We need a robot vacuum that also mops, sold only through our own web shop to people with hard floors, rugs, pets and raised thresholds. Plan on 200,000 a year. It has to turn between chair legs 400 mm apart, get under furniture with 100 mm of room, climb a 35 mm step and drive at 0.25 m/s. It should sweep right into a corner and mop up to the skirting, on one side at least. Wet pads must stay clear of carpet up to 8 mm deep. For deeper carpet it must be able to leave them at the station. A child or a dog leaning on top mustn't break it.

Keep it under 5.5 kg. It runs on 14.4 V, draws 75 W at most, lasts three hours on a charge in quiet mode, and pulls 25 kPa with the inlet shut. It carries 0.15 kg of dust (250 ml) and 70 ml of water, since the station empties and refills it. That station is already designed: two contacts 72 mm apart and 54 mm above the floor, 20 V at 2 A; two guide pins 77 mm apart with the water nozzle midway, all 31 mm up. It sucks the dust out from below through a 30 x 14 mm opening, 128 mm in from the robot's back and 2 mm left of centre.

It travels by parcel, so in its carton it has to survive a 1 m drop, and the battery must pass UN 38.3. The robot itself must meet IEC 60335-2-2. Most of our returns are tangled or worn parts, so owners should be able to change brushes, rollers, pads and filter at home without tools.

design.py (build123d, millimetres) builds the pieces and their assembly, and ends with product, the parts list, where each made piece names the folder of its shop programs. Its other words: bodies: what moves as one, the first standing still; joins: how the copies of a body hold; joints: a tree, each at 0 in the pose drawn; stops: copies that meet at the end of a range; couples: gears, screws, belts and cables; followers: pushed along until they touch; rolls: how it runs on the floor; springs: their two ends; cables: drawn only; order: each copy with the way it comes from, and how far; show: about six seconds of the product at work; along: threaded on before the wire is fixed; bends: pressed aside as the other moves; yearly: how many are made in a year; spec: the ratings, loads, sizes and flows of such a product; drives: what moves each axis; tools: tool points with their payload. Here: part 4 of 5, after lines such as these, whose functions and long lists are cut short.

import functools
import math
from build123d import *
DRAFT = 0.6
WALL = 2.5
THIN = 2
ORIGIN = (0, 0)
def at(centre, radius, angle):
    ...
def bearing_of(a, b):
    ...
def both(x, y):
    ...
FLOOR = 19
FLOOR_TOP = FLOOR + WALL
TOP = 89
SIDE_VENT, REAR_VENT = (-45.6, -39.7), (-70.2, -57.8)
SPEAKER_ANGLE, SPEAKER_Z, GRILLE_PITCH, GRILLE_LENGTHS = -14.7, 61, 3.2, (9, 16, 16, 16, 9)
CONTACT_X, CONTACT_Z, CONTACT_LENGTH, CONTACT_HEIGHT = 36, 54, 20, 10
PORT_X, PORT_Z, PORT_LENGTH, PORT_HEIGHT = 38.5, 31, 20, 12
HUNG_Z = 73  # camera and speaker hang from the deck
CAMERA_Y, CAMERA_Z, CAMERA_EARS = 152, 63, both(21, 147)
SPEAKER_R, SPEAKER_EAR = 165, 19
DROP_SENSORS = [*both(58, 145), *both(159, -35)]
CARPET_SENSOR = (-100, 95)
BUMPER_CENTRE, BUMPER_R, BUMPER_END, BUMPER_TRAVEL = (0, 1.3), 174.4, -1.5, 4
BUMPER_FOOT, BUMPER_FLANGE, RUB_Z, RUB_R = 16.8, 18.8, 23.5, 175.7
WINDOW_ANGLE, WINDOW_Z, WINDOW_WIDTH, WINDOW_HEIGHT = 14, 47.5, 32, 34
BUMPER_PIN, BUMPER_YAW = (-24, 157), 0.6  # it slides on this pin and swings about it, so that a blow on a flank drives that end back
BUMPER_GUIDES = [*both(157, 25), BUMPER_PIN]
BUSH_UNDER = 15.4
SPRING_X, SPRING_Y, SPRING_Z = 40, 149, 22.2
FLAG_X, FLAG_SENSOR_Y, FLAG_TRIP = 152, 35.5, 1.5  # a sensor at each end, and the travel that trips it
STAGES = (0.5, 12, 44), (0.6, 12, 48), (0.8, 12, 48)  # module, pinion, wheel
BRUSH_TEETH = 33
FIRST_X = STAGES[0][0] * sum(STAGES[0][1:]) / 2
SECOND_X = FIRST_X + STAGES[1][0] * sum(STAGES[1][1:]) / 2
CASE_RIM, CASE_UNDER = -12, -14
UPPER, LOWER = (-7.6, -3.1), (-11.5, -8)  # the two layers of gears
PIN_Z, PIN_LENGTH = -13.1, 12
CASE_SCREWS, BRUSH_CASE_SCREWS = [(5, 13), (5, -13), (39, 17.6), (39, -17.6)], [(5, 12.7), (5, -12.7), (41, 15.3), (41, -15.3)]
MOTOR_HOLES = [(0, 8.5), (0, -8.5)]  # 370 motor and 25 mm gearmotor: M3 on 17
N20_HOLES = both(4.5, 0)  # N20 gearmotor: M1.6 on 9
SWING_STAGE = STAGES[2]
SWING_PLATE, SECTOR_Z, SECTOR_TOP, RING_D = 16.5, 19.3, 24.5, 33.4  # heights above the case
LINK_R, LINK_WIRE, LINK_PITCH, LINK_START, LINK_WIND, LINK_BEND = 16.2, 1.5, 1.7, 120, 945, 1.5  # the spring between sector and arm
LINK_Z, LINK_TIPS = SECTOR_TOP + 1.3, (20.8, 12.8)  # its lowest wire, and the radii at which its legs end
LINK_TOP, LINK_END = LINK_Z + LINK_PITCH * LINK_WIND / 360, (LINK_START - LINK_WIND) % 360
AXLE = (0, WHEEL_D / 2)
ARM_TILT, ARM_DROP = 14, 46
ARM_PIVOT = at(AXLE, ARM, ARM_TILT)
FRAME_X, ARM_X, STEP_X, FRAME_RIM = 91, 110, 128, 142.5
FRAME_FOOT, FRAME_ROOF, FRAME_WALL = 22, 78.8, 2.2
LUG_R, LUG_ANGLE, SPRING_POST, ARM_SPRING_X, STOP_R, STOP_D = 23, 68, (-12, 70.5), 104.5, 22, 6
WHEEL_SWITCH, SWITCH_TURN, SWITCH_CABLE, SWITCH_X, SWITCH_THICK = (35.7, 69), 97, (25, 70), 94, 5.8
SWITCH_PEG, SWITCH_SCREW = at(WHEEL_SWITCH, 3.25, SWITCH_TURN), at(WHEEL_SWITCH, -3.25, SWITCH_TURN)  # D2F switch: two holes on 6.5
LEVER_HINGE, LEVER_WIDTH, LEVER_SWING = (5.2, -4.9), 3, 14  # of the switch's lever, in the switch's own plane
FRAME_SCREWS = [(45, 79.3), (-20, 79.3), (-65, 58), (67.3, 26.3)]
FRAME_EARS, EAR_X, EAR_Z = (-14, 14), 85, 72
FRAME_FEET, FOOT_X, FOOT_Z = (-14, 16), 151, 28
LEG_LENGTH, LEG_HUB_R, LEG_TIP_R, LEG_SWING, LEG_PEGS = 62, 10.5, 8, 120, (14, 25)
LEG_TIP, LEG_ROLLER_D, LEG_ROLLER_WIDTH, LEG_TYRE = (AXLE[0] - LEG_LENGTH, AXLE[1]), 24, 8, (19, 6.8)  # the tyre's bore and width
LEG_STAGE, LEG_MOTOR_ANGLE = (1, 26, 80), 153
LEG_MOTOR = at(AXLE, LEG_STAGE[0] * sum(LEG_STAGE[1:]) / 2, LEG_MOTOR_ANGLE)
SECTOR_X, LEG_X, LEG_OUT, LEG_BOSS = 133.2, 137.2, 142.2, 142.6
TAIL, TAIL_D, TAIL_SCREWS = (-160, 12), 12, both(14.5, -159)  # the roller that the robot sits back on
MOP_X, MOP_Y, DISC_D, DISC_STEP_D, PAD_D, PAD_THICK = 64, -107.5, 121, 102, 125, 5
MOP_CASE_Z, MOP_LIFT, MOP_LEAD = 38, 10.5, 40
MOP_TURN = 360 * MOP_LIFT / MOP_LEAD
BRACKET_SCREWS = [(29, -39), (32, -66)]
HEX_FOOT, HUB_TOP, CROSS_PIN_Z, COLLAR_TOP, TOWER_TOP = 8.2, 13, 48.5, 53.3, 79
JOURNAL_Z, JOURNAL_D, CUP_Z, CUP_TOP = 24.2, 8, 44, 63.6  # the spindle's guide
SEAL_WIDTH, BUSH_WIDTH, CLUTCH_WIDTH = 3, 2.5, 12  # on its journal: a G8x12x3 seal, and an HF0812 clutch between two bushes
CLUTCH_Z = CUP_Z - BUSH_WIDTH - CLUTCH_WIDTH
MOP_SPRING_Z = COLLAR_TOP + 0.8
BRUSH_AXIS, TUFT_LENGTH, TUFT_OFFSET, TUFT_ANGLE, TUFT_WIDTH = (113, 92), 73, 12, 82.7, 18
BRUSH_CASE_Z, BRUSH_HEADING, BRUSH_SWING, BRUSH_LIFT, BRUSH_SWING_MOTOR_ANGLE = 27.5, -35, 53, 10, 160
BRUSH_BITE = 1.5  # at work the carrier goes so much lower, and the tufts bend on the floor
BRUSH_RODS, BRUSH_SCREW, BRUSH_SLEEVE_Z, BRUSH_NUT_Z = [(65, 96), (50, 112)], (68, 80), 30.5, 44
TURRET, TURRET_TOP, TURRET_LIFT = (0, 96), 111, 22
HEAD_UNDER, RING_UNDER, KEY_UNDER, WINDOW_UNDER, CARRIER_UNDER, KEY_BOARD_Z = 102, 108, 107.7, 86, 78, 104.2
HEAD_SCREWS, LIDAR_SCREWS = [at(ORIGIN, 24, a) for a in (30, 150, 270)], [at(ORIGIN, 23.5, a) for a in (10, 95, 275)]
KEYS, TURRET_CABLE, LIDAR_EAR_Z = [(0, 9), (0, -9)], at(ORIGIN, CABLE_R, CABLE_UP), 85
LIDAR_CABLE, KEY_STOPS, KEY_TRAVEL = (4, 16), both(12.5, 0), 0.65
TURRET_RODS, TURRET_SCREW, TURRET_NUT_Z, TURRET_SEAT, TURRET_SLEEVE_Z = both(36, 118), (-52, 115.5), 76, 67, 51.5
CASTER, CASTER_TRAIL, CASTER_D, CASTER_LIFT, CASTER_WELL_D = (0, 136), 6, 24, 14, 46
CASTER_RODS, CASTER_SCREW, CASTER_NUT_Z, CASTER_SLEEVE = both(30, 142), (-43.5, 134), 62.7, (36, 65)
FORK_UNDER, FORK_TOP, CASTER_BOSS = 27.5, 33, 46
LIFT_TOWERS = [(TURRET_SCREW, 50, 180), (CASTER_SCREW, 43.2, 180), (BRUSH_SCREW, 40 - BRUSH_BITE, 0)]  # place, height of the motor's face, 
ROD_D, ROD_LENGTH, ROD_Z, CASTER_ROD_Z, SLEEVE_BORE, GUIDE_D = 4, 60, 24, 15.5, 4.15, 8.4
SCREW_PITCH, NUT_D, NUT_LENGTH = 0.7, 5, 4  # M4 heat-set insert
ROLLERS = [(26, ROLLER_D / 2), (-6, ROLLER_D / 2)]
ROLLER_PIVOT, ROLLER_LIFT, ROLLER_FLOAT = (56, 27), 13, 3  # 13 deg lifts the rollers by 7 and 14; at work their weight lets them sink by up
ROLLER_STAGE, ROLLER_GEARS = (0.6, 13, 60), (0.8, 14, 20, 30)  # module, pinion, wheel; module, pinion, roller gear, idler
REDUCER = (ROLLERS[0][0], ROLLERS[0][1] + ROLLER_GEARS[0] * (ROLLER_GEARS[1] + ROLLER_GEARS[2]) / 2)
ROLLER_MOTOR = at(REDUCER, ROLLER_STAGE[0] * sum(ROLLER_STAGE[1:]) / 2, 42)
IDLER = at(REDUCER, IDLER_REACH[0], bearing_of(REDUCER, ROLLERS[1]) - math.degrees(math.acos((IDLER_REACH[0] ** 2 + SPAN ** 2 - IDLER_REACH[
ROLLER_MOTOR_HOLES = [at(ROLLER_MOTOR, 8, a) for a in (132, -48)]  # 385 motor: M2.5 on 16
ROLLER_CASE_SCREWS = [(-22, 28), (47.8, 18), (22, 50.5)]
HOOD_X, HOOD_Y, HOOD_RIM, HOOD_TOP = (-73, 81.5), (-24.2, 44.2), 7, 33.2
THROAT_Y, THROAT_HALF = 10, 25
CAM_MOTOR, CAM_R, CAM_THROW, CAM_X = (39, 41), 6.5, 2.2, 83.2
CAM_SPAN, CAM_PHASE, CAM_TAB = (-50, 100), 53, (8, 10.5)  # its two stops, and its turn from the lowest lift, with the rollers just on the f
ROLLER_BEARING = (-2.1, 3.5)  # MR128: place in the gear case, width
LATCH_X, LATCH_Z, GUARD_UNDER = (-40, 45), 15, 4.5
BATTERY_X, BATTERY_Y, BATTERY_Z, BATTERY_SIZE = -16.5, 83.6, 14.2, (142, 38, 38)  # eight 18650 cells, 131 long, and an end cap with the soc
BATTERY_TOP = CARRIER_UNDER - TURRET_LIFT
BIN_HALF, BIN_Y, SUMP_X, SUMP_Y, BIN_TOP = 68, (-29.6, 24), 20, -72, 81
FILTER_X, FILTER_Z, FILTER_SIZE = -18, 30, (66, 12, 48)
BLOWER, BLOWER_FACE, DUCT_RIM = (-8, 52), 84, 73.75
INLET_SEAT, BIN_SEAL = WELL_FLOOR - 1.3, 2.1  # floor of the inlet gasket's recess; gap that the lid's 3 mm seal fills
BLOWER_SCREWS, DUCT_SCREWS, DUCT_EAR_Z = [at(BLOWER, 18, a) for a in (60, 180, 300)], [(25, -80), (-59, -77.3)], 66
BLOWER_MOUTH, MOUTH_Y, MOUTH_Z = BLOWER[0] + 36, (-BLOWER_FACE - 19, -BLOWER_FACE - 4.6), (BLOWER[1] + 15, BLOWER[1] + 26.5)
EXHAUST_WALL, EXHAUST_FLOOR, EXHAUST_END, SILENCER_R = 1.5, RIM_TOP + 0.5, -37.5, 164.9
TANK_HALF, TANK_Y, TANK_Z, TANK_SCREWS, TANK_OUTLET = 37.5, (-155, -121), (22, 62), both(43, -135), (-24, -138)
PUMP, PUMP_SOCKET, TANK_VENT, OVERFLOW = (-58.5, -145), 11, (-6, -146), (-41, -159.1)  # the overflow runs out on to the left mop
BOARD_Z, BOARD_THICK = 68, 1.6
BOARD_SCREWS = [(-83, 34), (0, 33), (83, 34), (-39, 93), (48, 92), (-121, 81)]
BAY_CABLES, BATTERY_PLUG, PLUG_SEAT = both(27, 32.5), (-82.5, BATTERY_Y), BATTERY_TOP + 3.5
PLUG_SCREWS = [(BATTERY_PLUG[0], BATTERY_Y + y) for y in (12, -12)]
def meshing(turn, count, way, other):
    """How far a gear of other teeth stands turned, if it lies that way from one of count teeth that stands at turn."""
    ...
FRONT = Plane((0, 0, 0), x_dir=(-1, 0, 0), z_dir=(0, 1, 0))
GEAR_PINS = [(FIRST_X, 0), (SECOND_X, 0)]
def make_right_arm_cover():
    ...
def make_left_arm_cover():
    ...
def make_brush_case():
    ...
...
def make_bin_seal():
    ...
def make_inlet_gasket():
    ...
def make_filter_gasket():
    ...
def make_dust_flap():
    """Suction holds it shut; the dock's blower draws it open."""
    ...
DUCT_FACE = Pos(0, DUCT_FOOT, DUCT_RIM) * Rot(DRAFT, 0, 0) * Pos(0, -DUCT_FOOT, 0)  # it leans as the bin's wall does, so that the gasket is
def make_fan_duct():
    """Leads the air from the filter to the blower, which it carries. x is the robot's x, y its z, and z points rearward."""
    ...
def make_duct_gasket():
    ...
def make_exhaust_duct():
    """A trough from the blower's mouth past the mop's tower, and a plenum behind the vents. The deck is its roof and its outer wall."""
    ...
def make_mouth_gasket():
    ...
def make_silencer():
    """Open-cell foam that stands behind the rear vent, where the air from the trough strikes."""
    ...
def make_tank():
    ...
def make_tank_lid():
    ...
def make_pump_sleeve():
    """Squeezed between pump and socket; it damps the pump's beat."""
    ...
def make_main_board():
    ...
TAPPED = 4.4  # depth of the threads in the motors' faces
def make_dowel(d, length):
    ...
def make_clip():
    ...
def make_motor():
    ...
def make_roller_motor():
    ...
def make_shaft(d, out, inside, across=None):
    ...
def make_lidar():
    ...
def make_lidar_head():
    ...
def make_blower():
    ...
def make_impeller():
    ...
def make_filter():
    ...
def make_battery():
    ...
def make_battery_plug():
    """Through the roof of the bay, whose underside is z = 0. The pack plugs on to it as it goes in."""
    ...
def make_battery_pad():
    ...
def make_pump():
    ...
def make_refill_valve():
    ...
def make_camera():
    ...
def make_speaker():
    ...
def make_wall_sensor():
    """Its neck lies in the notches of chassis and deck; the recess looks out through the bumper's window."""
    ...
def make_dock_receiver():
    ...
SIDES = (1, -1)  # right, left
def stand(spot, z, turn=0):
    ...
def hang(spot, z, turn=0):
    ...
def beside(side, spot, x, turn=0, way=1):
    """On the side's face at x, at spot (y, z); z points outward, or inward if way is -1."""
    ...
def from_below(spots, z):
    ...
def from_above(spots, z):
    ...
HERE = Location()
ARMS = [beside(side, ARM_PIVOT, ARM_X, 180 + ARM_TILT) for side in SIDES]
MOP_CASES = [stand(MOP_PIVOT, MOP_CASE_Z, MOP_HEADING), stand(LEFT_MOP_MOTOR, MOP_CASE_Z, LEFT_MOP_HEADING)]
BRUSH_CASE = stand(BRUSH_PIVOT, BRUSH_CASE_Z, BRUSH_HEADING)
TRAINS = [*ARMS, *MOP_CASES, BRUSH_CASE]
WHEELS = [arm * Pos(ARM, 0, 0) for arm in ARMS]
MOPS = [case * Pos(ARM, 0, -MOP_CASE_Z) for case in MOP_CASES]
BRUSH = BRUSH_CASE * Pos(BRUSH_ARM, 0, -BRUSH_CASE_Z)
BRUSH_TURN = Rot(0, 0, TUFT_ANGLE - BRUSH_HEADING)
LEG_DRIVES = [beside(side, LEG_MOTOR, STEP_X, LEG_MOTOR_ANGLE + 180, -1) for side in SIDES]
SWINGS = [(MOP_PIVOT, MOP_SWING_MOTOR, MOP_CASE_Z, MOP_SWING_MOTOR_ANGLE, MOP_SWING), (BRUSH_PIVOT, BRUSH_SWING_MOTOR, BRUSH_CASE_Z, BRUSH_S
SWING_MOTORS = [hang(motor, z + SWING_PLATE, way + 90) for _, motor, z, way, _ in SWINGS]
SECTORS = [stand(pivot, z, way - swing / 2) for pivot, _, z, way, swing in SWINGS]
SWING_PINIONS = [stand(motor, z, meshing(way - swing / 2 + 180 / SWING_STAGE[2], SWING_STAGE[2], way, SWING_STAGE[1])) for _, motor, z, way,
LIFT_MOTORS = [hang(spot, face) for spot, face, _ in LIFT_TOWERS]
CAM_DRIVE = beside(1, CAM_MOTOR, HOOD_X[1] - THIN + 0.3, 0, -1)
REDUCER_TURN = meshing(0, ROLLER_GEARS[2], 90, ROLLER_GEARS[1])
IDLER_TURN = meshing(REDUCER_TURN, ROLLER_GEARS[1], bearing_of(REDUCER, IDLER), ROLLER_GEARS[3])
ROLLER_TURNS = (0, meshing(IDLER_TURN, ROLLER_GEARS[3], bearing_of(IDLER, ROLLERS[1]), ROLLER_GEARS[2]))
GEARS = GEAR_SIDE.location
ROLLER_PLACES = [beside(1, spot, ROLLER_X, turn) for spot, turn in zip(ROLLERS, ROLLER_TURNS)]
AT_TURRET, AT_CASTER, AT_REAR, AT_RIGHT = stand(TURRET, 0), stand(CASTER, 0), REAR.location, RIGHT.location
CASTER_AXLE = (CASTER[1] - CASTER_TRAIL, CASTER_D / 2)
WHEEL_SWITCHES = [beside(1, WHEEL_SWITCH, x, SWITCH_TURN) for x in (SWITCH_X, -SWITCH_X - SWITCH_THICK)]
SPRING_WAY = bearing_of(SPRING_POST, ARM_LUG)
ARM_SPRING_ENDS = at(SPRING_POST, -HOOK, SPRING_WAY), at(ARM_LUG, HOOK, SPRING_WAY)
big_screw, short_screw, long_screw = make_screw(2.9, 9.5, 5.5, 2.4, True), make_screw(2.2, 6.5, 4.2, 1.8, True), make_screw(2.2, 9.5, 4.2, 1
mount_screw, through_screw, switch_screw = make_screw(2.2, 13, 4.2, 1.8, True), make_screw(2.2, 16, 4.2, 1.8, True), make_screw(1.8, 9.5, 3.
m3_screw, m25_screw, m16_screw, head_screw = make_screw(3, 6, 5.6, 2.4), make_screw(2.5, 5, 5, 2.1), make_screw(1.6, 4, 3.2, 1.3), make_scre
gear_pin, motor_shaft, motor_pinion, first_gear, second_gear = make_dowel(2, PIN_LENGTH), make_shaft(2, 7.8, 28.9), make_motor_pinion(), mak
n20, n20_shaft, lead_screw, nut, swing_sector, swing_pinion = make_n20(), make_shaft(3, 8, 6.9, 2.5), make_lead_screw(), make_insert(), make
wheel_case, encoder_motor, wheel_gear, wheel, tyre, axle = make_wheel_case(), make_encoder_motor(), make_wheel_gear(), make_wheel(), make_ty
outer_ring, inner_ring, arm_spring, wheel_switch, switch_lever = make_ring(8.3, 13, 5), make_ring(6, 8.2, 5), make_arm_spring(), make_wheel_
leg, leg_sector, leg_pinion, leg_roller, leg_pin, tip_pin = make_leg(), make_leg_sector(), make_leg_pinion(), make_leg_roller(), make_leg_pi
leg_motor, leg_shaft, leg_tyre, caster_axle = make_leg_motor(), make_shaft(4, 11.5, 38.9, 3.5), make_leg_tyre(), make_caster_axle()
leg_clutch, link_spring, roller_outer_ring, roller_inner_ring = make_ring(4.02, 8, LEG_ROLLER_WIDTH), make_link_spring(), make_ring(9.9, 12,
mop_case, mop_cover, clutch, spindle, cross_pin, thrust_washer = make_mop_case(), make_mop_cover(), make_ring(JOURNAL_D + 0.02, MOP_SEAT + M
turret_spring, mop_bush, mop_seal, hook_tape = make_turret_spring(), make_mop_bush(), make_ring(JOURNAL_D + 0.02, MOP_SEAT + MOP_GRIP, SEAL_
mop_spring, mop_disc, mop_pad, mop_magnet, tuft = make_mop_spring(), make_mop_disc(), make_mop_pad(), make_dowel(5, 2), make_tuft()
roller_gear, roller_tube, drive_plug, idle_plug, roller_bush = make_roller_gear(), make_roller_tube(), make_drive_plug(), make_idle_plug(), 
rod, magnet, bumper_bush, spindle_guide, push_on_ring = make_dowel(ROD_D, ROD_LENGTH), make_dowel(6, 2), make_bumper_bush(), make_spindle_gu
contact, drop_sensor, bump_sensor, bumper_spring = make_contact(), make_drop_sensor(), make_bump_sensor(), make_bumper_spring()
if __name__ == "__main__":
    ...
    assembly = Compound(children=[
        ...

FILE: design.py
        AT_REAR * Pos(0, CONTACT_Z, 171.5) * make_dock_receiver(),  # Dock receiver-1
        HERE * make_bumper(),  # Bumper-1
        stand(BUMPER_CENTRE, 0) * make_ribbed_band(),  # Ribbed band-1
        FRONT.location * make_camera_pane(),  # Camera pane-1
        *[Pos(x, y, SPRING_Z) * Rot(-90, 0, 0) * bumper_spring for x, y in both(SPRING_X, SPRING_Y)],  # Bumper spring
        *[place * bumper_bush for place in from_above(BUMPER_GUIDES, 0)],  # Bumper bush
        *[place * big_screw for place in from_below(BUMPER_GUIDES, BUSH_UNDER)],  # Bumper screw
        *[place * bump_sensor for place in from_above(both(FLAG_X, FLAG_SENSOR_Y), FLOOR_TOP)],  # Bump sensor
        *[stand(spot, FLOOR_TOP, tangent(spot)) * drop_sensor for spot in DROP_SENSORS],  # Drop sensor
        stand(CARPET_SENSOR, 15) * make_dowel(12, 12),  # Carpet sensor-1
        stand(ORIGIN, 0, WINDOW_ANGLE) * make_wall_sensor(),  # Wall sensor-1
        HERE * make_camera(),  # Camera-1
        stand(at(ORIGIN, SPEAKER_R, SPEAKER_ANGLE), 0, SPEAKER_ANGLE) * make_speaker(),  # Speaker-1
        *[place * short_screw for place in from_below(CAMERA_EARS + SPEAKER_EARS, HUNG_Z - THIN)],  # Unit screw
        stand((BATTERY_X, BATTERY_Y), BATTERY_Z - 0.2) * make_battery(),  # Battery-1
        stand(BATTERY_PLUG, BATTERY_TOP - WALL) * make_battery_plug(),  # Battery plug-1
        *[place * short_screw for place in from_above(PLUG_SCREWS, PLUG_SEAT + 1.5)],  # Plug screw
        stand((BATTERY_X, BATTERY_Y), BATTERY_TOP - WALL - 2) * make_battery_pad(),  # Battery pad-1
        stand(ORIGIN, BOARD_Z) * make_main_board(),  # Main board-1
        *[place * short_screw for place in from_above(BOARD_SCREWS, BOARD_Z + BOARD_THICK)],  # Board screw
        *[train * encoder_motor for train in ARMS],  # Wheel motor
        *[train * motor_shaft for train in ARMS],  # Wheel motor shaft
        *[train * encoder_motor for train in MOP_CASES],  # Mop motor
        *[train * motor_shaft for train in MOP_CASES],  # Mop motor shaft
        BRUSH_CASE * make_motor(),  # Brush motor-1
        BRUSH_CASE * motor_shaft,  # Brush motor shaft-1
        *[train * place * m3_screw for train in TRAINS for place in from_below(MOTOR_HOLES, -WALL)],  # Motor screw
        *[train * motor_pinion for train in TRAINS],  # Motor pinion
        *[train * place * gear_pin for train in TRAINS for place in from_above(GEAR_PINS, PIN_Z)],  # Gear pin
        *[train * Pos(FIRST_X, 0, 0) * first_gear for train in TRAINS],  # First gear
        *[train * Pos(SECOND_X, 0, 0) * second_gear for train in TRAINS],  # Second gear
        *[train * place * long_screw for train, spots in zip(TRAINS, [CASE_SCREWS] * 3 + [CASE_SCREWS[:2], BRUSH_CASE_SCREWS]) for place in from_below(spots, CASE_UNDER)],  # Case screw
        *[arm * wheel_case for arm in ARMS],  # Wheel case
        ARMS[0] * make_right_arm_cover(),  # Right arm cover-1
        ARMS[1] * make_left_arm_cover(),  # Left arm cover-1
        *[place * wheel_gear for place in WHEELS],  # Wheel gear
        *[place * Pos(0, 0, 0.8) * outer_ring for place in WHEELS],  # Bearing outer ring
        *[place * Pos(0, 0, 0.8) * inner_ring for place in WHEELS],  # Bearing inner ring
        *[place * axle for place in WHEELS],  # Axle
        *[place * wheel for place in WHEELS],  # Wheel
        *[place * tyre for place in WHEELS],  # Tyre
        AT_RIGHT * make_right_frame(),  # Right frame-1
        AT_RIGHT * make_left_frame(),  # Left frame-1
        AT_RIGHT * make_right_frame_cover(),  # Right frame cover-1
        AT_RIGHT * make_left_frame_cover(),  # Left frame cover-1
        *[beside(side, spot, FRAME_RIM + WALL) * long_screw for side in SIDES for spot in FRAME_SCREWS],  # Frame screw
        *[stand((side * x, y), z + WALL) * big_screw for side in SIDES for x, ys, z in ((EAR_X, FRAME_EARS, EAR_Z), (FOOT_X, FRAME_FEET, FOOT_Z)) for y in ys],  # Module screw
        *[beside(side, ARM_SPRING_ENDS[0], ARM_SPRING_X, SPRING_WAY) * Rot(0, 90, 90) * arm_spring for side in SIDES],  # Arm spring
        *[place * wheel_switch for place in WHEEL_SWITCHES],  # Wheel switch
        *[place * switch_lever for place in WHEEL_SWITCHES],  # Switch lever
        *[beside(side, SWITCH_SCREW, SWITCH_X + SWITCH_THICK) * switch_screw for side in SIDES],  # Switch screw
        *[place * leg_motor for place in LEG_DRIVES],  # Leg motor
        *[place * leg_shaft for place in LEG_DRIVES],  # Leg motor shaft
        *[drive * place * m3_screw for drive in LEG_DRIVES for place in from_below(MOTOR_HOLES, -FRAME_WALL)],  # Leg motor screw
        *[place * Pos(0, 0, STEP_X - SECTOR_X - 6) * leg_pinion for place in LEG_DRIVES],  # Leg pinion
        *[beside(1, AXLE, x) * leg_sector for x in (SECTOR_X, -LEG_X)],  # Leg sector
        *[beside(side, AXLE, LEG_X, 180) * leg for side in SIDES],  # Leg
        *[beside(side, AXLE, SECTOR_X - 0.2, way=-1) * leg_pin for side in SIDES],  # Leg pin
        *[beside(side, LEG_TIP, LEG_BOSS + 0.2) * leg_roller for side in SIDES],  # Leg roller
        *[beside(side, LEG_TIP, LEG_BOSS + 0.2) * leg_clutch for side in SIDES],  # Leg clutch
        *[beside(side, LEG_TIP, LEG_BOSS + 0.4) * leg_tyre for side in SIDES],  # Leg tyre
        *[beside(side, LEG_TIP, LEG_BOSS + TIP_JOURNAL) * tip_pin for side in SIDES],  # Tip pin
        HERE * make_tail_fork(),  # Tail fork-1
        beside(1, TAIL, 0) * make_tail_roller(),  # Tail roller-1
        *[place * short_screw for place in from_below(TAIL_SCREWS, FLOOR - THIN)],  # Tail screw
        *[case * mop_case for case in MOP_CASES],  # Mop case
        *[case * mop_cover for case in MOP_CASES],  # Mop cover
        *[place * mount_screw for place in from_below(LEFT_MOP_SCREWS, FLOOR_TOP)],  # Mop mount screw
        *[place * Pos(0, 0, CLUTCH_Z) * clutch for place in MOPS],  # Mop clutch
        *[place * Pos(0, 0, z) * mop_bush for place in MOPS for z in (CLUTCH_Z - BUSH_WIDTH, CUP_Z - BUSH_WIDTH)],  # Mop bush
        *[place * Pos(0, 0, MOP_CASE_Z + CASE_UNDER) * mop_seal for place in MOPS],  # Mop seal
        *[place * spindle_guide for place in MOPS],  # Spindle guide
        MOPS[0] * Pos(0, 0, MOP_CASE_Z) * make_right_cam_gear(),  # Right cam gear-1
        MOPS[1] * Pos(0, 0, MOP_CASE_Z) * make_left_cam_gear(),  # Left cam gear-1
        *[place * spindle for place in MOPS],  # Mop spindle
        *[place * Pos(-9, 0, CROSS_PIN_Z) * Rot(0, 90, 0) * cross_pin for place in MOPS],  # Cross pin
        *[place * Pos(0, 0, COLLAR_TOP) * thrust_washer for place in MOPS],  # Thrust washer
        *[place * Pos(0, 0, MOP_SPRING_Z) * mop_spring for place in MOPS],  # Mop spring
        *[place * mop_disc for place in MOPS],  # Mop disc
        *[place * Pos(0, 0, HEX_FOOT - 2) * mop_magnet for place in MOPS],  # Mop magnet
        *[place * mop_pad for place in MOPS],  # Mop pad
        *[place * Pos(0, 0, PAD_THICK) * hook_tape for place in MOPS],  # Hook tape
        HERE * make_mop_bracket(),  # Mop bracket-1
        *[place * big_screw for place in from_above(BRACKET_SCREWS, MOP_CASE_Z + SWING_PLATE + WALL)],  # Bracket screw
        *[place * swing_sector for place in SECTORS],  # Swing sector
        *[place * link_spring for place in SECTORS],  # Link spring
        *[place * Pos(0, 0, z) * push_on_ring for place in SECTORS for z in (SECTOR_TOP + 0.05, LINK_TOP + 1)],  # Sector ring
        *[place * swing_pinion for place in SWING_PINIONS],  # Swing pinion
        *[place * n20 for place in SWING_MOTORS + [CAM_DRIVE]],  # Small gearmotor
        *[place * n20_shaft for place in [p * Pos(0, 0, SWING_PLATE) * Rot(0, 180, 0) for p in SWING_PINIONS] + [CAM_DRIVE * Rot(0, 0, 180)]],  # Small gearmotor shaft
        *[drive * place * m16_screw for drive, wall in zip(SWING_MOTORS + [CAM_DRIVE], (THIN, THIN, 1.36)) for place in from_below(N20_HOLES, -wall)],  # Gearmotor screw
        BRUSH_CASE * make_brush_case(),  # Brush case-1
        BRUSH_CASE * make_brush_cover(),  # Brush cover-1
        BRUSH * Pos(0, 0, BRUSH_CASE_Z) * make_brush_gear(),  # Brush gear-1
        BRUSH * BRUSH_TURN * make_brush_hub(),  # Brush hub-1
        *[BRUSH * BRUSH_TURN * Rot(0, 0, 120 * k) * Pos(0, TUFT_OFFSET, 0) * tuft for k in range(3)],  # Tuft
        HERE * make_brush_carrier(),  # Brush carrier-1
        *[place * rod for place in from_above(BRUSH_RODS, ROD_Z)],  # Brush rod
        *[place * n20 for place in LIFT_MOTORS],  # Lift motor
        *[place * lead_screw for place in LIFT_MOTORS],  # Lead screw
        *[stand(spot, z + NUT_LENGTH) * nut for (spot, _, _), z in zip(LIFT_TOWERS, (TURRET_NUT_Z, CASTER_NUT_Z, BRUSH_NUT_Z))],  # Lead nut
        *[drive * place * m16_screw for drive in LIFT_MOTORS for place in from_below(N20_HOLES, -THIN)],  # Lift screw
        HERE * make_caster_carrier(),  # Caster carrier-1
        *[place * rod for place in from_above(CASTER_RODS, CASTER_ROD_Z)],  # Caster rod
        AT_CASTER * make_caster_fork(),  # Caster fork-1
        hang(CASTER, FORK_UNDER) * make_swivel_pin(),  # Swivel pin-1
        stand(CASTER, FORK_UNDER - CLIP_GROOVE + 0.02) * make_clip(),  # Swivel clip-1
        beside(1, CASTER_AXLE, 0) * make_caster_wheel(),  # Caster wheel-1
        *[beside(1, spot, 10.87) * caster_axle for spot in (CASTER_AXLE, TAIL)],  # Caster axle
        HERE * make_turret_carrier(),  # Turret carrier-1
        *[place * rod for place in from_above(TURRET_RODS, ROD_Z)],  # Turret rod
        *[stand(spot, FLOOR_TOP) * turret_spring for spot in TURRET_RODS],  # Turret spring
        HERE * make_turret_pusher(),  # Turret pusher-1
        AT_TURRET * make_lidar(),  # Lidar-1
        AT_TURRET * make_lidar_head(),  # Lidar head-1
        *[AT_TURRET * place * short_screw for place in from_above(LIDAR_SCREWS, LIDAR_EAR_Z + 1.5)],  # Lidar screw
        AT_TURRET * make_turret_window(),  # Turret window-1
        AT_TURRET * make_turret_head(),  # Turret head-1
        stand(TURRET, KEY_BOARD_Z) * make_key_board(),  # Key board-1
        stand(TURRET, KEY_BOARD_Z + 1) * make_key_foam(),  # Key foam-1
        AT_TURRET * make_key(),  # Key-1
        AT_TURRET * make_light_ring(),  # Light ring-1

        stand(TURRET, TURRET_TOP - 0.5) * make_turret_cap(),  # Turret cap-1
        *[AT_TURRET * place * head_screw for place in from_below(HEAD_SCREWS, HEAD_UNDER)],  # Head screw
        HERE * make_roller_hood(),  # Roller hood-1
        GEARS * make_roller_case(),  # Roller case-1
        GEARS * make_roller_cover(),  # Roller cover-1
        GEARS * hang(ROLLER_CASE_SCREWS[2], ROLLER_CASE_RIM - 1.8) * long_screw,  # Roller case screw-1
        *[GEARS * place * through_screw for place in from_below(ROLLER_CASE_SCREWS[:2], HOOD_SCREW_SEAT)],  # Hood screw
        GEARS * stand(ROLLER_MOTOR, 0) * make_roller_motor(),  # Roller motor-1
        GEARS * stand(ROLLER_MOTOR, 0) * make_shaft(2.3, 10, 35.9),  # Roller motor shaft-1
        *[GEARS * place * m25_screw for place in from_below(ROLLER_MOTOR_HOLES, -THIN)],  # Roller motor screw
        GEARS * stand(ROLLER_MOTOR, 0, meshing(REDUCER_TURN, ROLLER_STAGE[2], bearing_of(REDUCER, ROLLER_MOTOR), ROLLER_STAGE[1])) * make_roller_pinion(),  # Roller pinion-1
        GEARS * stand(REDUCER, 0, REDUCER_TURN) * make_roller_reducer(),  # Roller reducer-1
        GEARS * stand(REDUCER, 0.3 - PIN_LENGTH) * gear_pin,  # Reducer pin-1
        GEARS * stand(IDLER, 0, IDLER_TURN) * make_roller_idler(),  # Roller idler-1
        *[GEARS * stand(spot, 0, turn) * roller_gear for spot, turn in zip(ROLLERS, ROLLER_TURNS)],  # Roller gear
        GEARS * stand(IDLER, IDLER_PIN[0]) * make_dowel(3, IDLER_PIN[1]),  # Idler pin-1
        *[GEARS * stand(spot, ROLLER_BEARING[0]) * roller_outer_ring for spot in ROLLERS],  # Roller outer ring
        *[GEARS * stand(spot, ROLLER_BEARING[0]) * roller_inner_ring for spot in ROLLERS],  # Roller inner ring
        *[place * roller_tube for place in ROLLER_PLACES],  # Roller tube
        *[place * drive_plug for place in ROLLER_PLACES],  # Drive plug
        *[place * hang(ORIGIN, ROLLER_LENGTH) * idle_plug for place in ROLLER_PLACES],  # Idle plug
        ROLLER_PLACES[1] * make_fin_sleeve(),  # Fin sleeve-1
        ROLLER_PLACES[0] * make_bristle_sleeve(),  # Bristle sleeve-1
        *[beside(1, spot, HOOD_X[1] - 1.04) * roller_bush for spot in ROLLERS],  # Roller bush
        HERE * make_roller_guard(),  # Roller guard-1
        stand((0, HOOD_Y[0] + 2.2), GUARD_UNDER - LIP_SIZE[1]) * make_guard_lip(),  # Guard lip-1
        beside(1, CAM_MOTOR, CAM_X) * make_lift_cam(),  # Lift cam-1
        stand((0, THROAT_Y), 0) * make_bellows(),  # Bellows-1
        HERE * make_bin(),  # Bin-1
        HERE * make_bin_lid(),  # Bin lid-1
        stand(ORIGIN, BIN_TOP - 2.5) * make_bin_seal(),  # Bin seal-1
        stand(ORIGIN, INLET_SEAT) * make_inlet_gasket(),  # Inlet gasket-1
        stand(ORIGIN, FLOOR_TOP - 1.5) * make_dust_flap(),  # Dust flap-1
        stand((FILTER_X, FILTER_Y), FILTER_Z) * make_filter(),  # Filter-1
        Pos(FILTER_X, FILTER_Y, FILTER_Z + FILTER_SIZE[2]) * Rot(90 + DRAFT, 0, 0) * make_filter_gasket(),  # Filter gasket-1
        AT_REAR * make_fan_duct(),  # Fan duct-1
        AT_REAR * DUCT_FACE * make_duct_gasket(),  # Duct gasket-1
        *[place * big_screw for place in from_above(DUCT_SCREWS, DUCT_EAR_Z + WALL)],  # Duct screw
        AT_REAR * stand(BLOWER, BLOWER_FACE) * make_blower(),  # Blower-1
        AT_REAR * stand(BLOWER, BLOWER_FACE) * make_impeller(),  # Impeller-1
        *[AT_REAR * place * m25_screw for place in from_below(BLOWER_SCREWS, BLOWER_FACE - THIN)],  # Blower screw
        AT_RIGHT * Pos(0, 0, BLOWER_MOUTH) * make_mouth_gasket(),  # Mouth gasket-1
        HERE * make_exhaust_duct(),  # Exhaust duct-1
        Rot(0, 0, sum(REAR_VENT) / 2) * AT_RIGHT * Pos(0, EXHAUST_FLOOR + EXHAUST_WALL, SILENCER_R) * make_silencer(),  # Silencer-1
        HERE * make_tank(),  # Tank-1
        HERE * make_tank_lid(),  # Tank lid-1
        *[place * big_screw for place in from_above(TANK_SCREWS, TANK_Z[1] + THIN)],  # Tank screw
        AT_REAR * Pos(0, PORT_Z, -TANK_Y[0] - 0.27) * make_refill_valve(),  # Refill valve-1
        stand(PUMP, FLOOR_TOP) * make_pump(),  # Pump-1
        stand(PUMP, FLOOR_TOP) * make_pump_sleeve(),  # Pump sleeve-1
    ])


# ---------------------------------------------------------------- The product
X, Y, Z = (1, 0, 0), (0, 1, 0), (0, 0, 1)
UP, DOWN, AHEAD, BEHIND, LEFTWARD = Z, (0, 0, -1), Y, (0, -1, 0), (-1, 0, 0)
HANDS = [("right", 1, 1), ("left", -1, 2)]  # name, side, number of its copies
TRAIN_NAMES = ["right wheel", "left wheel", "right mop", "left mop", "brush"]


def copies(name, first, last=None):
    return [f"{name}-{k}" for k in range(first, (last or first) + 1)]


def one(*names, k=1):
    return [f"{name}-{k}" for name in names]


def point(place, *local):
    return [round(c, 3) for c in (place * Pos(*local)).position]


def made(material, finish, *names, **words):
    return {name: {"folder": name.lower().replace(" ", "_"), "material": material, "finish": finish, **words} for name in names}


def standard(size, *names):
    return {name: {"bought": size} for name in names}


def unit(title, material, finish, grams, **words):
    return {name.replace("_", " "): {"bought": title, "material": material, "finish": finish, "grams": mass, **words.get(name, {})} for name, mass in grams.items()}


def tapped(spots, d, pitch, depth):
    return {"threads": [{"male": False, "d": d, "pitch": pitch, "from": [*spot, 0], "to": [*spot, depth]} for spot in spots]}


BLACK, SATIN, GLOSS, GREY, IVORY, STEEL = "#2c2c2e plastic", "#343436 plastic", "#08080a plastic", "#55565a plastic", "#ecebe4 plastic", "mild steel S235"
M3_FACE, N20_FACE = tapped(MOTOR_HOLES, 3, 0.5, TAPPED), tapped(N20_HOLES, 1.6, 0.35, 3.2)
PIECES = {
    **made("PC-ABS V0", BLACK, "Chassis", "Bottom cover", "Exhaust duct"),
    **made("PC-ABS V0", SATIN, "Lid", "Deck", "Bumper", "Rear panel", "Skirt strip", "Ribbed band"),
    **made("ABS", BLACK, "Turret head", "Turret carrier", "Mop disc", "Wheel", "Roller hood", "Roller guard", "Fan duct"),
    **made("ABS", GREY, "Roller tube", "Drive plug"),
    **made("ABS", "#cdb896 paint", "Key"),
    **made("PC", GLOSS, "Turret window", "Dock window"),
    **made("PC", "#a4a4a8 plastic", "Light ring"),
    **made("PC", "clear", "Bin", "Bin lid", "Camera pane"),
    **made("PP", IVORY, "Tank", "Tank lid"),
    **made("PA6-GF30", BLACK, "Wheel case", "Right arm cover", "Left arm cover", "Right frame", "Left frame", "Right frame cover", "Left frame cover", "Leg", "Mop case", "Mop cover",
           "Mop bracket", "Brush case", "Brush cover", "Brush carrier", "Brush hub", "Caster carrier", "Caster fork", "Tail fork", "Leg roller", "Roller case", "Roller cover", "Swing sector", "Turret pusher"),
    **made("acetal (POM)", IVORY, "First gear", "Second gear", "Wheel gear", "Brush gear", "Right cam gear", "Left cam gear", "Roller reducer",
           "Roller idler", "Roller gear", "Lift cam", "Motor pinion", "Roller pinion"),
    **made("acetal (POM)", BLACK, "Tail roller", "Caster wheel", "Bumper bush"),
    **made("PA6", BLACK, "Idle plug"),
    **made("sintered stainless steel", "stainless steel", "Leg pinion", "Leg sector", "Swing pinion"),
    **made("sintered bronze", "bronze", "Roller bush", "Mop bush"),
    **made("cold-heading steel C10C", "zinc steel", "Axle", "Leg pin", "Tip pin", "Swivel pin", "Caster axle"),
    **made("cold-heading steel C10C", "nickel", "Mop spindle"),
    **made("tool steel O1", "nickel", "Spindle guide"),
    **made("TPE", "black rubber", "Tyre"),
    **made("TPU", GREY, "Fin sleeve"),
    **made("rubber EPDM", "black rubber", "Guard lip", "Dust flap", "Pump sleeve", "Leg tyre", "Bellows"),
    **made("foam", "black foam", "Key foam", "Duct gasket", "Filter gasket", "Inlet gasket", "Bin seal", "Battery pad", "Mouth gasket", "Silencer"),
    **made("fabric", "#dcdcdc felt", "Mop pad"),  # microfibre loop pile, bought by the roll on its loop backing
    **made("fabric", "black felt", "Hook tape"),
    **made("aluminium 5052-H32", "#cdb896 aluminium", "Turret cap"),
    **made("brass C260", "#cfc3a8 nickel", "Charging contact"),
    **made("spring steel", "zinc steel", "Arm spring", "Link spring"),
    **made("stainless steel 304", "stainless steel", "Mop spring", "Turret spring", "Bumper spring"),
    **made("FR4", "green", "Main board", "Key board"),
    **standard("TAPPING 2.9x9.5", "Deck screw", "Cover screw", "Panel screw", "Bumper screw", "Module screw", "Bracket screw", "Duct screw", "Tank screw"),
    **standard("TAPPING 2.2x6.5", "Unit screw", "Board screw", "Lidar screw", "Tail screw", "Plug screw"),
    **standard("TAPPING 2.2x8", "Head screw"),
    **standard("TAPPING 2.2x9.5", "Case screw", "Frame screw", "Roller case screw"),
    **standard("TAPPING 2.2x16", "Hood screw"),
    **standard("TAPPING 2.2x13", "Mop mount screw"),
    **standard("ISO7045 M3x6", "Motor screw", "Leg motor screw"),  # all machine screws come with a patch of thread lock
    **standard("ISO7045 M2.5x5", "Roller motor screw", "Blower screw"),
    **standard("ISO7045 M1.6x4", "Gearmotor screw", "Lift screw"),
    **standard("ISO2338 2x12", "Gear pin", "Reducer pin"),
    **standard("ISO2338 3x8", "Idler pin"),
    **standard("ISO2338 4x60", "Brush rod", "Caster rod", "Turret rod"),
    **standard("INSERT M4x4", "Lead nut"),
    **standard("NYLON M4", "Thrust washer"),
    **standard("DIN6799 4", "Swivel clip"),
    **standard("BEARING 686", "Bearing outer ring", "Bearing inner ring"),
    **standard("MAGNET 6x2", "Lid magnet"),
    **standard("MAGNET 5x2", "Mop magnet"),
    **unit("DC motor 370, 14.4 V 5 W, 7 mN m at 4800 rpm, 27 mN m stalled, with knurled shaft and Hall encoder", STEEL, "zinc steel", {"Wheel_motor": 57, "Wheel_motor_shaft": 0.9}, Wheel_motor=M3_FACE),
    **unit("DC motor 370, 14.4 V 5 W, 5 mN m at 9700 rpm, 27 mN m stalled, with knurled shaft and Hall encoder", STEEL, "zinc steel", {"Mop_motor": 57, "Mop_motor_shaft": 0.9}, Mop_motor=M3_FACE),
    **unit("DC motor 370, 14.4 V 5 W, 5 mN m at 9700 rpm, 27 mN m stalled, with knurled shaft", STEEL, "zinc steel", {"Brush_motor": 51, "Brush_motor_shaft": 0.9}, Brush_motor=M3_FACE),
    **unit("DC motor 385, 14.4 V 14 W, 15 mN m at 8600 rpm, with knurled shaft", STEEL, "zinc steel", {"Roller_motor": 74, "Roller_motor_shaft": 1.5},
           Roller_motor=tapped([at(ORIGIN, 8, bearing_of(ROLLER_MOTOR, spot)) for spot in ROLLER_MOTOR_HOLES], 2.5, 0.45, TAPPED)),
    **unit("brushless gear motor 25 mm, 130:1, 14.4 V 4 W, 0.6 N m at 46 rpm, with driver and encoder", STEEL, "zinc steel", {"Leg_motor": 88, "Leg_motor_shaft": 4.8}, Leg_motor=M3_FACE),
    **unit("gear motor N20, 298:1, 5 V 1.5 W, 0.12 N m at 50 rpm", STEEL, "brass", {"Small_gearmotor": 9, "Small_gearmotor_shaft": 1}, Small_gearmotor=N20_FACE),
    **unit("gear motor N20, 20:1, 5 V 2.5 W, 12 mN m at 900 rpm, with M4 lead screw", STEEL, "brass", {"Lift_motor": 9, "Lead_screw": 3.5}, Lift_motor=N20_FACE,
           Lead_screw={"threads": [{"male": True, "d": 4, "pitch": SCREW_PITCH, "from": [0, 0, -0.8], "to": [0, 0, -30]}]}),
    **unit("time-of-flight lidar, 5 V 1 W, 6 rev/s, with motor and encoder", "ABS", GLOSS, {"Lidar": 32, "Lidar_head": 13}),
    **unit("brushless blower motor, 14.4 V 50 W, 30 kPa, with driver", "PA6-GF30", GREY, {"Blower": 150, "Impeller": 20},
           Blower=tapped([(x - BLOWER[0], y - BLOWER[1]) for x, y in BLOWER_SCREWS], 2.5, 0.45, 3.8)),
    **unit("lithium-ion battery 4S2P, 14.4 V 6.4 Ah, with protection board and thermistor", "ABS", "#2a55a0 plastic", {"Battery": 420}),
    **unit("coiled spring pin ISO 8750, 2.5 x 18", "spring steel", "steel", {"Cross_pin": 0.5}),
    **unit("one-way needle clutch HF0812-R, knurled", STEEL, "steel", {"Mop_clutch": 3.5}),
    **unit("sealing ring G8x12x3", "rubber NBR", "black rubber", {"Mop_seal": 0.4}),
    **unit("sealed ball bearing MR128-2RS, 8 x 12 x 3.5", "bearing steel 100Cr6", "steel", {"Roller_outer_ring": 0.6, "Roller_inner_ring": 0.4}),
    **unit("one-way needle clutch HFL0408-KF-R with its own two bearings, knurled", STEEL, "steel", {"Leg_clutch": 1.6}),
    **unit("push-on retaining ring for a 28 mm shaft", "spring steel", "zinc steel", {"Sector_ring": 1.1}),
    **unit("five-blade battery connector, 30 V 15 A", "PA6-GF30", BLACK, {"Battery_plug": 4}),
    **unit("pleated E11 filter cassette 66 x 48 x 12", "ABS", "white plastic", {"Filter": 14}),
    **unit("diaphragm water pump, 5 V 1 W, two outlets", "PP", GREY, {"Pump": 38}),
    **unit("push-in check valve 7 mm", "PP", BLACK, {"Refill_valve": 2}),
    **unit("USB camera module with line lasers and lamp, 5 V 1.5 W", "ABS", GLOSS, {"Camera": 28}),
    **unit("boxed speaker, 4 ohm 2 W", "ABS", BLACK, {"Speaker": 10}),
    **unit("line-laser distance sensor, 3.3 V 0.2 W", "PC", GLOSS, {"Wall_sensor": 8}),
    **unit("infrared reflex sensor, 3.3 V 0.03 W", "PC", GLOSS, {"Drop_sensor": 1.5}),
    **unit("ultrasonic sensor 300 kHz, 3.3 V 0.05 W", "ABS", BLACK, {"Carpet_sensor": 3}),
    **unit("slotted optical sensor with a 5 mm gap, 3.3 V 0.03 W", "PC", BLACK, {"Bump_sensor": 1}),
    **unit("infrared receiver module 38 kHz, 3.3 V 0.01 W", "PC", GLOSS, {"Dock_receiver": 2}),
    **unit("thread-forming screw 1.8 x 9.5", STEEL, "zinc steel", {"Switch_screw": 0.2}, Switch_screw={"threads": [{"male": True, "d": 1.8, "pitch": -0.64, "from": [0, 0, 0], "to": [0, 0, -9.5]}]}),
    **unit("lever microswitch D2F, 30 V 0.1 A", "PC", BLACK, {"Wheel_switch": 0.5, "Switch_lever": 0.1}, Switch_lever={"material": "stainless steel 304", "finish": "steel"}),
    **unit("nylon bristle tuft, 0.2 x 75", "PA6", "#b4b4b6 plastic", {"Tuft": 0.8}, Tuft={"flexible": True}),
    **unit("spiral-wound nylon bristle sleeve, 30 x 142", "PA6", "#9a9a9c plastic", {"Bristle_sleeve": 18}),
}

BODIES, JOINTS, COUPLES, FOLLOWERS, DRIVES, JOINS, STOPS, SPRINGS = {"frame": []}, [], [], [], [], [], [], []


def joint(name, kind, on, members, place, axis, span=None, **words):
    """A joint, and the body of the same name that it moves."""
    BODIES[name] = members
    JOINTS.append({"name": name, "type": kind, "on": on, "moves": name, "at": [round(c, 3) for c in place], "axis": list(axis), **({"range": list(span)} if span else {}), **words})


def geared(name, on, members, place, axis, drive, mate, own_teeth, mate_teeth):
    """A gear, the first of members, that turns with its mate on the joint drive."""
    joint(name, "hinge", on, members, place, axis)
    COUPLES.append({"follows": name, "drive": drive, "ratio": -mate_teeth / own_teeth, "between": [members[0], mate]})


def drive(name, by, rated, peak, speed, **words):
    DRIVES.append({"joint": name, "by": by, "rated": rated, "peak": peak, "speed": speed, "brake": False, **words})


def join(kind, host, *guests):
    JOINS.extend([guest, host, kind] for guest in guests)


def train_motor(k):
    kind = TRAIN_NAMES[k - 1].split()[-1].title()
    return one(f"{kind} motor", f"{kind} motor shaft", k=2 - k % 2)


def case_screws(k):
    return copies("Case screw", *((1, 4), (5, 8), (9, 12), (13, 14), (15, 18))[k - 1])


def train_fittings(k):
    return [train_motor(k)[0], *copies("Motor screw", 2 * k - 1, 2 * k), *copies("Gear pin", 2 * k - 1, 2 * k), *case_screws(k)]


def train(k, on, axis, cover, last_gear, last_teeth, *rating):
    """The three stages from the k-th motor to its joint."""
    name, place, shaft = TRAIN_NAMES[k - 1], TRAINS[k - 1], train_motor(k)[1]
    geared(f"{name} second gear", on, one("Second gear", k=k), point(place, SECOND_X, 0, LOWER[1]), axis, name, last_gear, STAGES[2][1], last_teeth)
    geared(f"{name} first gear", on, one("First gear", k=k), point(place, FIRST_X, 0, UPPER[0]), axis, f"{name} second gear", f"Second gear-{k}", *STAGES[1][1:])
    geared(f"{name} rotor", on, [f"Motor pinion-{k}", shaft], point(place, 0, 0, 0), axis, f"{name} first gear", f"First gear-{k}", *STAGES[0][1:])
    join("press", cover, *copies("Gear pin", 2 * k - 1, 2 * k))
    join("press", shaft, f"Motor pinion-{k}")
    drive(name, train_motor(k), *rating)


def lift(name, k, members, axis, travel, speed, below=0):
    """A slide with the k-th lead screw. Rods and screw are greased for life. The controller knows either end by the rise of the motor's current."""
    spot, face, _ = LIFT_TOWERS[k - 1]
    joint(name, "slide", "frame", [*members, f"Lead nut-{k}"], (*spot, face + 20), axis, (-below, travel))
    joint(f"{name} screw", "hinge", "frame", one("Lead screw", k=k), (*spot, face), axis)
    COUPLES.append({"follows": f"{name} screw", "drive": name, "ratio": -360 / SCREW_PITCH, "between": one("Lead screw", "Lead nut", k=k)})
    join("press", members[0], f"Lead nut-{k}")  # a knurled insert that is melted in
    drive(name, one("Lift motor", "Lead screw", k=k), 25, 70, speed)


def swing(kind, k, on, members, bearer):
    """An arm that the k-th small gearmotor swings out through a spring. At an obstacle the arm gives way, right back into the body, with 0.2 to 0.4 N m."""
    (pivot, motor_spot, z, _, angle), name, arm, sector = SWINGS[k - 1], f"{kind} swing", f"{kind} arm", f"Swing sector-{k}"
    joint(name, "hinge", on, [sector], (*pivot, z + SECTOR_Z), Z, (0, angle))
    joint(arm, "hinge", name, [*members, *copies("Sector ring", 2 * k - 1, 2 * k)], (*pivot, z + SECTOR_Z), Z, (-angle, 0), after={name: angle})
    STOPS.extend({"joint": moved, "at": end, "between": [sector, other]} for moved, other, far in ((name, bearer, angle), (arm, members[0], -angle)) for end in (0, far))
    SPRINGS.append({"copy": f"Link spring-{k}", "from": [name, point(SECTORS[k - 1], *link_spot(LINK_START, LINK_TIPS[0], LINK_BEND), LINK_Z)],
                    "to": [arm, point(SECTORS[k - 1], *link_spot(LINK_END, LINK_TIPS[1], -LINK_BEND), LINK_TOP)]})
    geared(f"{name} pinion", on, one("Swing pinion", "Small gearmotor shaft", k=k), (*motor_spot, z + SWING_PLATE), Z, name, sector, *SWING_STAGE[1:])
    join("press", members[0], *copies("Sector ring", 2 * k - 1, 2 * k))
    join("glue", f"Small gearmotor shaft-{k}", f"Swing pinion-{k}")
    drive(name, one("Small gearmotor", "Small gearmotor shaft", k=k), 0.43, 0.9, 75)


# ---- Wheels and legs
# Legs and caster lift the robot themselves, and the sprung arms follow
# Each arm's spring gives 7 N at the wheel, which carries 10 to 19 N: the arm rests on the frame's abutment.
# At a step the legs swing past the centre of mass. The robot sits back on its tail roller, 11 deg nose up, with the caster 48 clear and both tyres
# still sprung on the floor, and drives its nose over the step. Then the legs swing back on their locked rollers and vault the wheels on to it.
for hand, side, k in HANDS:
    arm, frame_name, arm_cover = f"{hand} wheel arm", f"{hand.title()} frame-1", f"{hand.title()} arm cover-1"
    joint(arm, "hinge", "frame", [f"Wheel case-{k}", arm_cover, f"Bearing outer ring-{k}", *train_fittings(k)], (side * ARM_X, *ARM_PIVOT), X, (0, ARM_DROP), lifted=True)
    STOPS += [{"joint": arm, "at": end, "between": [arm_cover, frame_name]} for end in (0, ARM_DROP)]
    STOPS += [{"joint": f"{hand} leg", "at": end, "between": [f"Leg-{k}", other]} for end, other in ((0, frame_name), (LEG_SWING, f"{hand.title()} frame cover-1"))]
    SPRINGS.append({"copy": f"Arm spring-{k}", "from": ["frame", [side * ARM_SPRING_X, *ARM_SPRING_ENDS[0]]], "to": [arm, [side * ARM_SPRING_X, *ARM_SPRING_ENDS[1]]]})
    joint(f"{hand} switch lever", "hinge", "frame", one("Switch lever", k=k), point(WHEEL_SWITCHES[k - 1], *LEVER_HINGE, SWITCH_THICK / 2), LEFTWARD, (0, LEVER_SWING))
    FOLLOWERS.append({"joint": f"{hand} switch lever", "between": [f"Switch lever-{k}", arm_cover], "toward": -1})
    joint(f"{hand} wheel", "hinge", arm, one("Wheel", "Tyre", "Axle", "Wheel gear", "Bearing inner ring", k=k), point(WHEELS[k - 1], 0, 0, 11), X)
    train(k, arm, X, arm_cover, f"Wheel gear-{k}", STAGES[2][2], 0.3, 0.9, 490)
    join("press", f"Axle-{k}", *one("Wheel", "Wheel gear", "Bearing inner ring", k=k))
    join("press", f"Wheel-{k}", f"Tyre-{k}")
    join("glue", f"Wheel case-{k}", f"Bearing outer ring-{k}")
    joint(f"{hand} leg", "hinge", "frame", one("Leg", "Leg sector", "Tip pin", k=k), (side * LEG_X, *AXLE), X, (0, LEG_SWING), lifted=True)
    joint(f"{hand} leg roller", "hinge", f"{hand} leg", one("Leg roller", "Leg clutch", "Leg tyre", k=k), (side * (LEG_BOSS + 4), *LEG_TIP), X)
    join("press", f"Leg roller-{k}", *one("Leg clutch", "Leg tyre", k=k))
    geared(f"{hand} leg pinion", "frame", one("Leg pinion", "Leg motor shaft", k=k), (side * STEP_X, *LEG_MOTOR), X, f"{hand} leg", f"Leg sector-{k}", *LEG_STAGE[1:])
    join("press", f"Leg-{k}", *one("Leg sector", "Tip pin", k=k))
    join("glue", f"Leg motor shaft-{k}", f"Leg pinion-{k}")
    join("press", f"{hand.title()} frame cover-1", f"Leg pin-{k}")
    drive(f"{hand} leg", one("Leg motor", "Leg motor shaft", k=k), 1.7, 3.5, 90)

# ---- Caster
lift("caster lift", 2, one("Caster carrier"), DOWN, CASTER_LIFT, 10)
JOINTS[-2]["lifted"] = True
joint("caster swivel", "hinge", "caster lift", one("Caster fork", "Swivel pin", "Swivel clip", "Caster axle"), (*CASTER, FORK_TOP), Z)  # pin and thrust face are greased for life
joint("caster wheel", "hinge", "caster swivel", one("Caster wheel"), (0, *CASTER_AXLE), X)
join("press", "Caster fork-1", *one("Swivel pin", "Caster axle"))
joint("tail roller", "hinge", "frame", one("Tail roller"), (0, *TAIL), X)
join("press", "Tail fork-1", "Caster axle-2")

# ---- Mops
swing("mop", 1, "frame", [*one("Mop case", "Mop cover", "Mop clutch", "Mop seal"), *copies("Mop bush", 1, 2), *train_fittings(3)], "Mop bracket-1")
for hand, side, k in HANDS:
    name, on, centre = f"{hand} mop", "mop arm" if side > 0 else "frame", (side * MOP_X, MOP_Y)
    joint(name, "hinge", on, [f"{hand.title()} cam gear-1"], (*centre, MOP_CASE_Z), Z)
    train(k + 2, on, Z, f"Mop cover-{k}", f"{hand.title()} cam gear-1", STAGES[2][2], 0.22, 0.48, 990)
    joint(f"{name} lift", "screw", name, one("Mop spindle", "Cross pin", "Thrust washer", "Mop disc", "Mop magnet", "Hook tape", "Mop pad", k=k), (*centre, CROSS_PIN_Z), Z,
          sorted((0, side * MOP_TURN)), pitch=side * MOP_LEAD)  # the range ends at the dwell; past it the spindle rises out of the disc, which drops off
    joint(f"{name} guide", "slide", f"{name} lift", one("Spindle guide", k=k), (*centre, CUP_Z), DOWN, (0, MOP_LIFT))  # it turns with the spindle, and stays down in its clutch
    FOLLOWERS.append({"joint": f"{name} guide", "between": one("Spindle guide", "Mop cover", k=k), "toward": 1})
    SPRINGS.append({"copy": f"Mop spring-{k}", "from": [f"{name} lift", [*centre, MOP_SPRING_Z]], "to": [on, [*centre, TOWER_TOP - THIN]]})
    join("press", f"Mop cover-{k}", *one("Mop clutch", "Mop seal", k=k), *copies("Mop bush", 2 * k - 1, 2 * k))
    join("press", f"Mop spindle-{k}", f"Cross pin-{k}")
    join("glue", f"Mop disc-{k}", f"Mop magnet-{k}")
    join("magnet", f"Mop spindle-{k}", f"Mop magnet-{k}")
    join("glue", f"Hook tape-{k}", *one("Mop disc", "Mop pad", k=k))  # the pad only clings to the hooks

# ---- Side brush
lift("brush lift", 3, ["Brush carrier-1", "Small gearmotor-2", *copies("Gearmotor screw", 3, 4)], UP, BRUSH_LIFT, 10, BRUSH_BITE)
swing("brush", 2, "brush lift", [*one("Brush case", "Brush cover"), *train_fittings(5)], "Brush carrier-1")
joint("brush", "hinge", "brush arm", [*one("Brush gear", "Brush hub"), *copies("Tuft", 1, 3)], (*BRUSH_AXIS, BRUSH_CASE_Z), Z)
train(5, "brush arm", Z, "Brush cover-1", "Brush gear-1", BRUSH_TEETH, 0.15, 0.23, 1200)
join("glue", "Brush hub-1", *copies("Tuft", 1, 3))
join("snap", "Brush gear-1", "Brush hub-1")

# ---- Turret
lift("turret lift", 1, one("Turret pusher"), DOWN, TURRET_LIFT, 10)
joint("turret", "slide", "frame", [*one("Turret carrier", "Lidar", "Turret window", "Turret head", "Key board", "Key foam", "Light ring", "Turret cap"),
                                   *copies("Lidar screw", 1, 3), *copies("Head screw", 1, 3)], (*TURRET, CARRIER_UNDER), DOWN, (0, TURRET_LIFT))
FOLLOWERS.append({"joint": "turret", "between": one("Turret carrier", "Turret pusher"), "toward": -1})
SPRINGS += [{"copy": f"Turret spring-{k}", "from": ["frame", [*spot, FLOOR_TOP]], "to": ["turret", [*spot, TURRET_SEAT]]} for k, spot in enumerate(TURRET_RODS, 1)]
joint("lidar", "hinge", "turret", one("Lidar head"), (*TURRET, 90), Z)
drive("lidar", one("Lidar", "Lidar head"), 0.002, 0.005, 2160)
join("weld", "Turret window-1", *one("Turret carrier", "Turret head"))  # welded shut round the lidar: the turret is changed as one unit
join("glue", "Light ring-1", "Turret cap-1")
join("glue", "Key board-1", "Key foam-1")
joint("key", "slide", "turret", one("Key"), (*TURRET, TURRET_TOP), DOWN, (0, KEY_TRAVEL), holds_by=one("Key foam", "Key"))  # it rocks on to one switch or the other
STOPS += [{"joint": "key", "at": 0, "between": one("Key", "Light ring")}, {"joint": "key", "at": KEY_TRAVEL, "between": one("Key", "Key board")}]

# ---- Rollers
joint("roller lift", "hinge", "frame", [*one("Roller hood", "Roller case", "Roller cover", "Roller motor", "Reducer pin", "Idler pin", "Roller guard", "Guard lip"), "Small gearmotor-3", *copies("Roller outer ring", 1, 2),
                                        *copies("Gearmotor screw", 5, 6), "Roller case screw-1", *copies("Hood screw", 1, 2), *copies("Roller motor screw", 1, 2), *copies("Roller bush", 1, 2)],
      (0, *ROLLER_PIVOT), LEFTWARD, (-ROLLER_FLOAT, ROLLER_LIFT), lifted=True)  # lifted: it sinks below the wheels only into a dip of the floor
FOLLOWERS.append({"joint": "roller lift", "between": one("Lift cam", "Bottom cover"), "toward": -1})
joint("roller cam", "hinge", "roller lift", ["Lift cam-1", "Small gearmotor shaft-3"], (CAM_X, *CAM_MOTOR), LEFTWARD, CAM_SPAN)
STOPS += [{"joint": "roller cam", "at": end, "between": one("Lift cam", "Roller hood")} for end in CAM_SPAN]
drive("roller cam", one("Small gearmotor", "Small gearmotor shaft", k=3), 0.12, 0.25, 300)
GEAR_X = HOOD_X[0] + INNER_LAYER[1]
joint("front roller", "hinge", "roller lift", one("Roller gear", "Roller inner ring", "Roller tube", "Drive plug", "Idle plug", "Bristle sleeve"), (0, *ROLLERS[0]), X)
geared("roller reducer", "roller lift", one("Roller reducer"), (GEAR_X, *REDUCER), X, "front roller", "Roller gear-1", *ROLLER_GEARS[1:3])
geared("roller rotor", "roller lift", one("Roller pinion", "Roller motor shaft"), (GEAR_X, *ROLLER_MOTOR), X, "roller reducer", "Roller reducer-1", *ROLLER_STAGE[1:])
geared("roller idler", "roller lift", one("Roller idler"), (GEAR_X, *IDLER), X, "roller reducer", "Roller reducer-1", ROLLER_GEARS[3], ROLLER_GEARS[1])
geared("rear roller", "roller lift", [*one("Roller gear", "Roller inner ring", "Roller tube", "Drive plug", "Idle plug", k=2), "Fin sleeve-1"], (0, *ROLLERS[1]), X, "roller idler", "Roller idler-1", *ROLLER_GEARS[2:])
drive("front roller", one("Roller motor", "Roller motor shaft"), 0.08, 0.19, 7800)

for k in (1, 2):
    join("glue", f"Roller tube-{k}", *one("Drive plug", "Idle plug", k=k))
    join("glue", "Roller case-1", f"Roller outer ring-{k}")
    join("press", f"Roller gear-{k}", f"Roller inner ring-{k}")
join("glue", "Roller tube-1", "Bristle sleeve-1")
join("press", "Roller tube-2", "Fin sleeve-1")
join("press", "Roller case-1", *one("Reducer pin", "Idler pin"))
join("press", "Roller motor shaft-1", "Roller pinion-1")
join("press", "Small gearmotor shaft-3", "Lift cam-1")
join("snap", "Roller hood-1", "Roller guard-1")
join("glue", "Roller guard-1", "Guard lip-1")

# ---- Bumper, blower, lid and bin
joint("bumper", "turn-slide", "frame", one("Bumper", "Ribbed band", "Camera pane"), (*BUMPER_PIN, BUMPER_FLANGE), BEHIND, about=list(Z),
      range={"slide": [0, BUMPER_TRAVEL], "turn": [-BUMPER_YAW, BUMPER_YAW]}, after={"bumper.slide": BUMPER_TRAVEL / 2})
STOPS += [{"joint": "bumper.slide", "at": end, "between": one("Bumper", "Bumper bush")} for end in (0, BUMPER_TRAVEL)]  # the sides of the same windows end its swing
SPRINGS += [{"copy": f"Bumper spring-{k}", "from": ["frame", [side * SPRING_X, SPRING_Y, SPRING_Z]], "to": ["bumper", [side * SPRING_X, spring_pad(SPRING_X), SPRING_Z]]} for _, side, k in HANDS]
join("weld", "Bumper-1", *one("Ribbed band", "Camera pane"))
joint("blower", "hinge", "frame", one("Impeller"), (BLOWER[0], -BLOWER_FACE - 20, BLOWER[1]), Y)
drive("blower", one("Blower", "Impeller"), 0.007, 0.012, 360000)
joint("lid", "slide", "frame", ["Lid-1", *copies("Lid magnet", 5, 8)], (0, 0, TOP), UP, (0, 100), loose=True)
joint("bin", "slide", "frame", one("Bin", "Bin lid", "Bin seal", "Filter", "Filter gasket", "Dust flap"), (0, 0, BIN_TOP), UP, (0, 70), loose=True, after={"lid": 100})
join("glue", "Lid-1", *copies("Lid magnet", 5, 8))
join("snap", "Bin-1", "Bin lid-1")
join("glue", "Bin lid-1", "Bin seal-1")
join("glue", "Filter-1", "Filter gasket-1")
join("glue", "Bin-1", "Dust flap-1")

# ---- What is fast in the frame
join("press", "Pump sleeve-1", "Pump-1")
join("press", "Chassis-1", "Pump sleeve-1", *copies("Brush rod", 1, 2), *copies("Caster rod", 1, 2), *copies("Turret rod", 1, 2))
join("glue", "Chassis-1", *copies("Bump sensor", 1, 2), *copies("Drop sensor", 1, 4), *one("Carpet sensor", "Battery pad", "Bellows", "Inlet gasket"))
join("glue", "Deck-1", *copies("Lid magnet", 1, 4))
join("weld", "Deck-1", *one("Skirt strip", "Exhaust duct"))
join("glue", "Exhaust duct-1", "Silencer-1")
join("glue", "Blower-1", "Mouth gasket-1")
join("weld", "Rear panel-1", "Dock window-1")
join("glue", "Dock window-1", *copies("Charging contact", 1, 2), "Dock receiver-1")
join("glue", "Fan duct-1", "Duct gasket-1")
join("weld", "Tank-1", *one("Tank lid", "Refill valve"))


# ---------------------------------------------------------------- Order of assembly
def put(way, travel, *names):
    return {"put": list(names), "from": [round(c, 4) for c in way], "travel": travel}


def group(name, first, *steps):
    return {"group": name, "steps": [{"put": [first]}, *steps]}


def against(way):
    return tuple(-c for c in way)


def motor_steps(k, way):
    return put(way, 40, *train_motor(k)), put(against(way), 20, *copies("Motor screw", 2 * k - 1, 2 * k)), put(against(way), 20, f"Motor pinion-{k}")


def gear_steps(k, way):
    return put(way, 20, *copies("Gear pin", 2 * k - 1, 2 * k)), put(way, 20, f"Second gear-{k}"), put(way, 20, f"First gear-{k}")


def small_motor_steps(k, way, gear):
    return put(way, 30, *one("Small gearmotor", "Small gearmotor shaft", k=k)), put(against(way), 15, *copies("Gearmotor screw", 2 * k - 1, 2 * k)), put(against(way), 15, gear)


ORDER = []
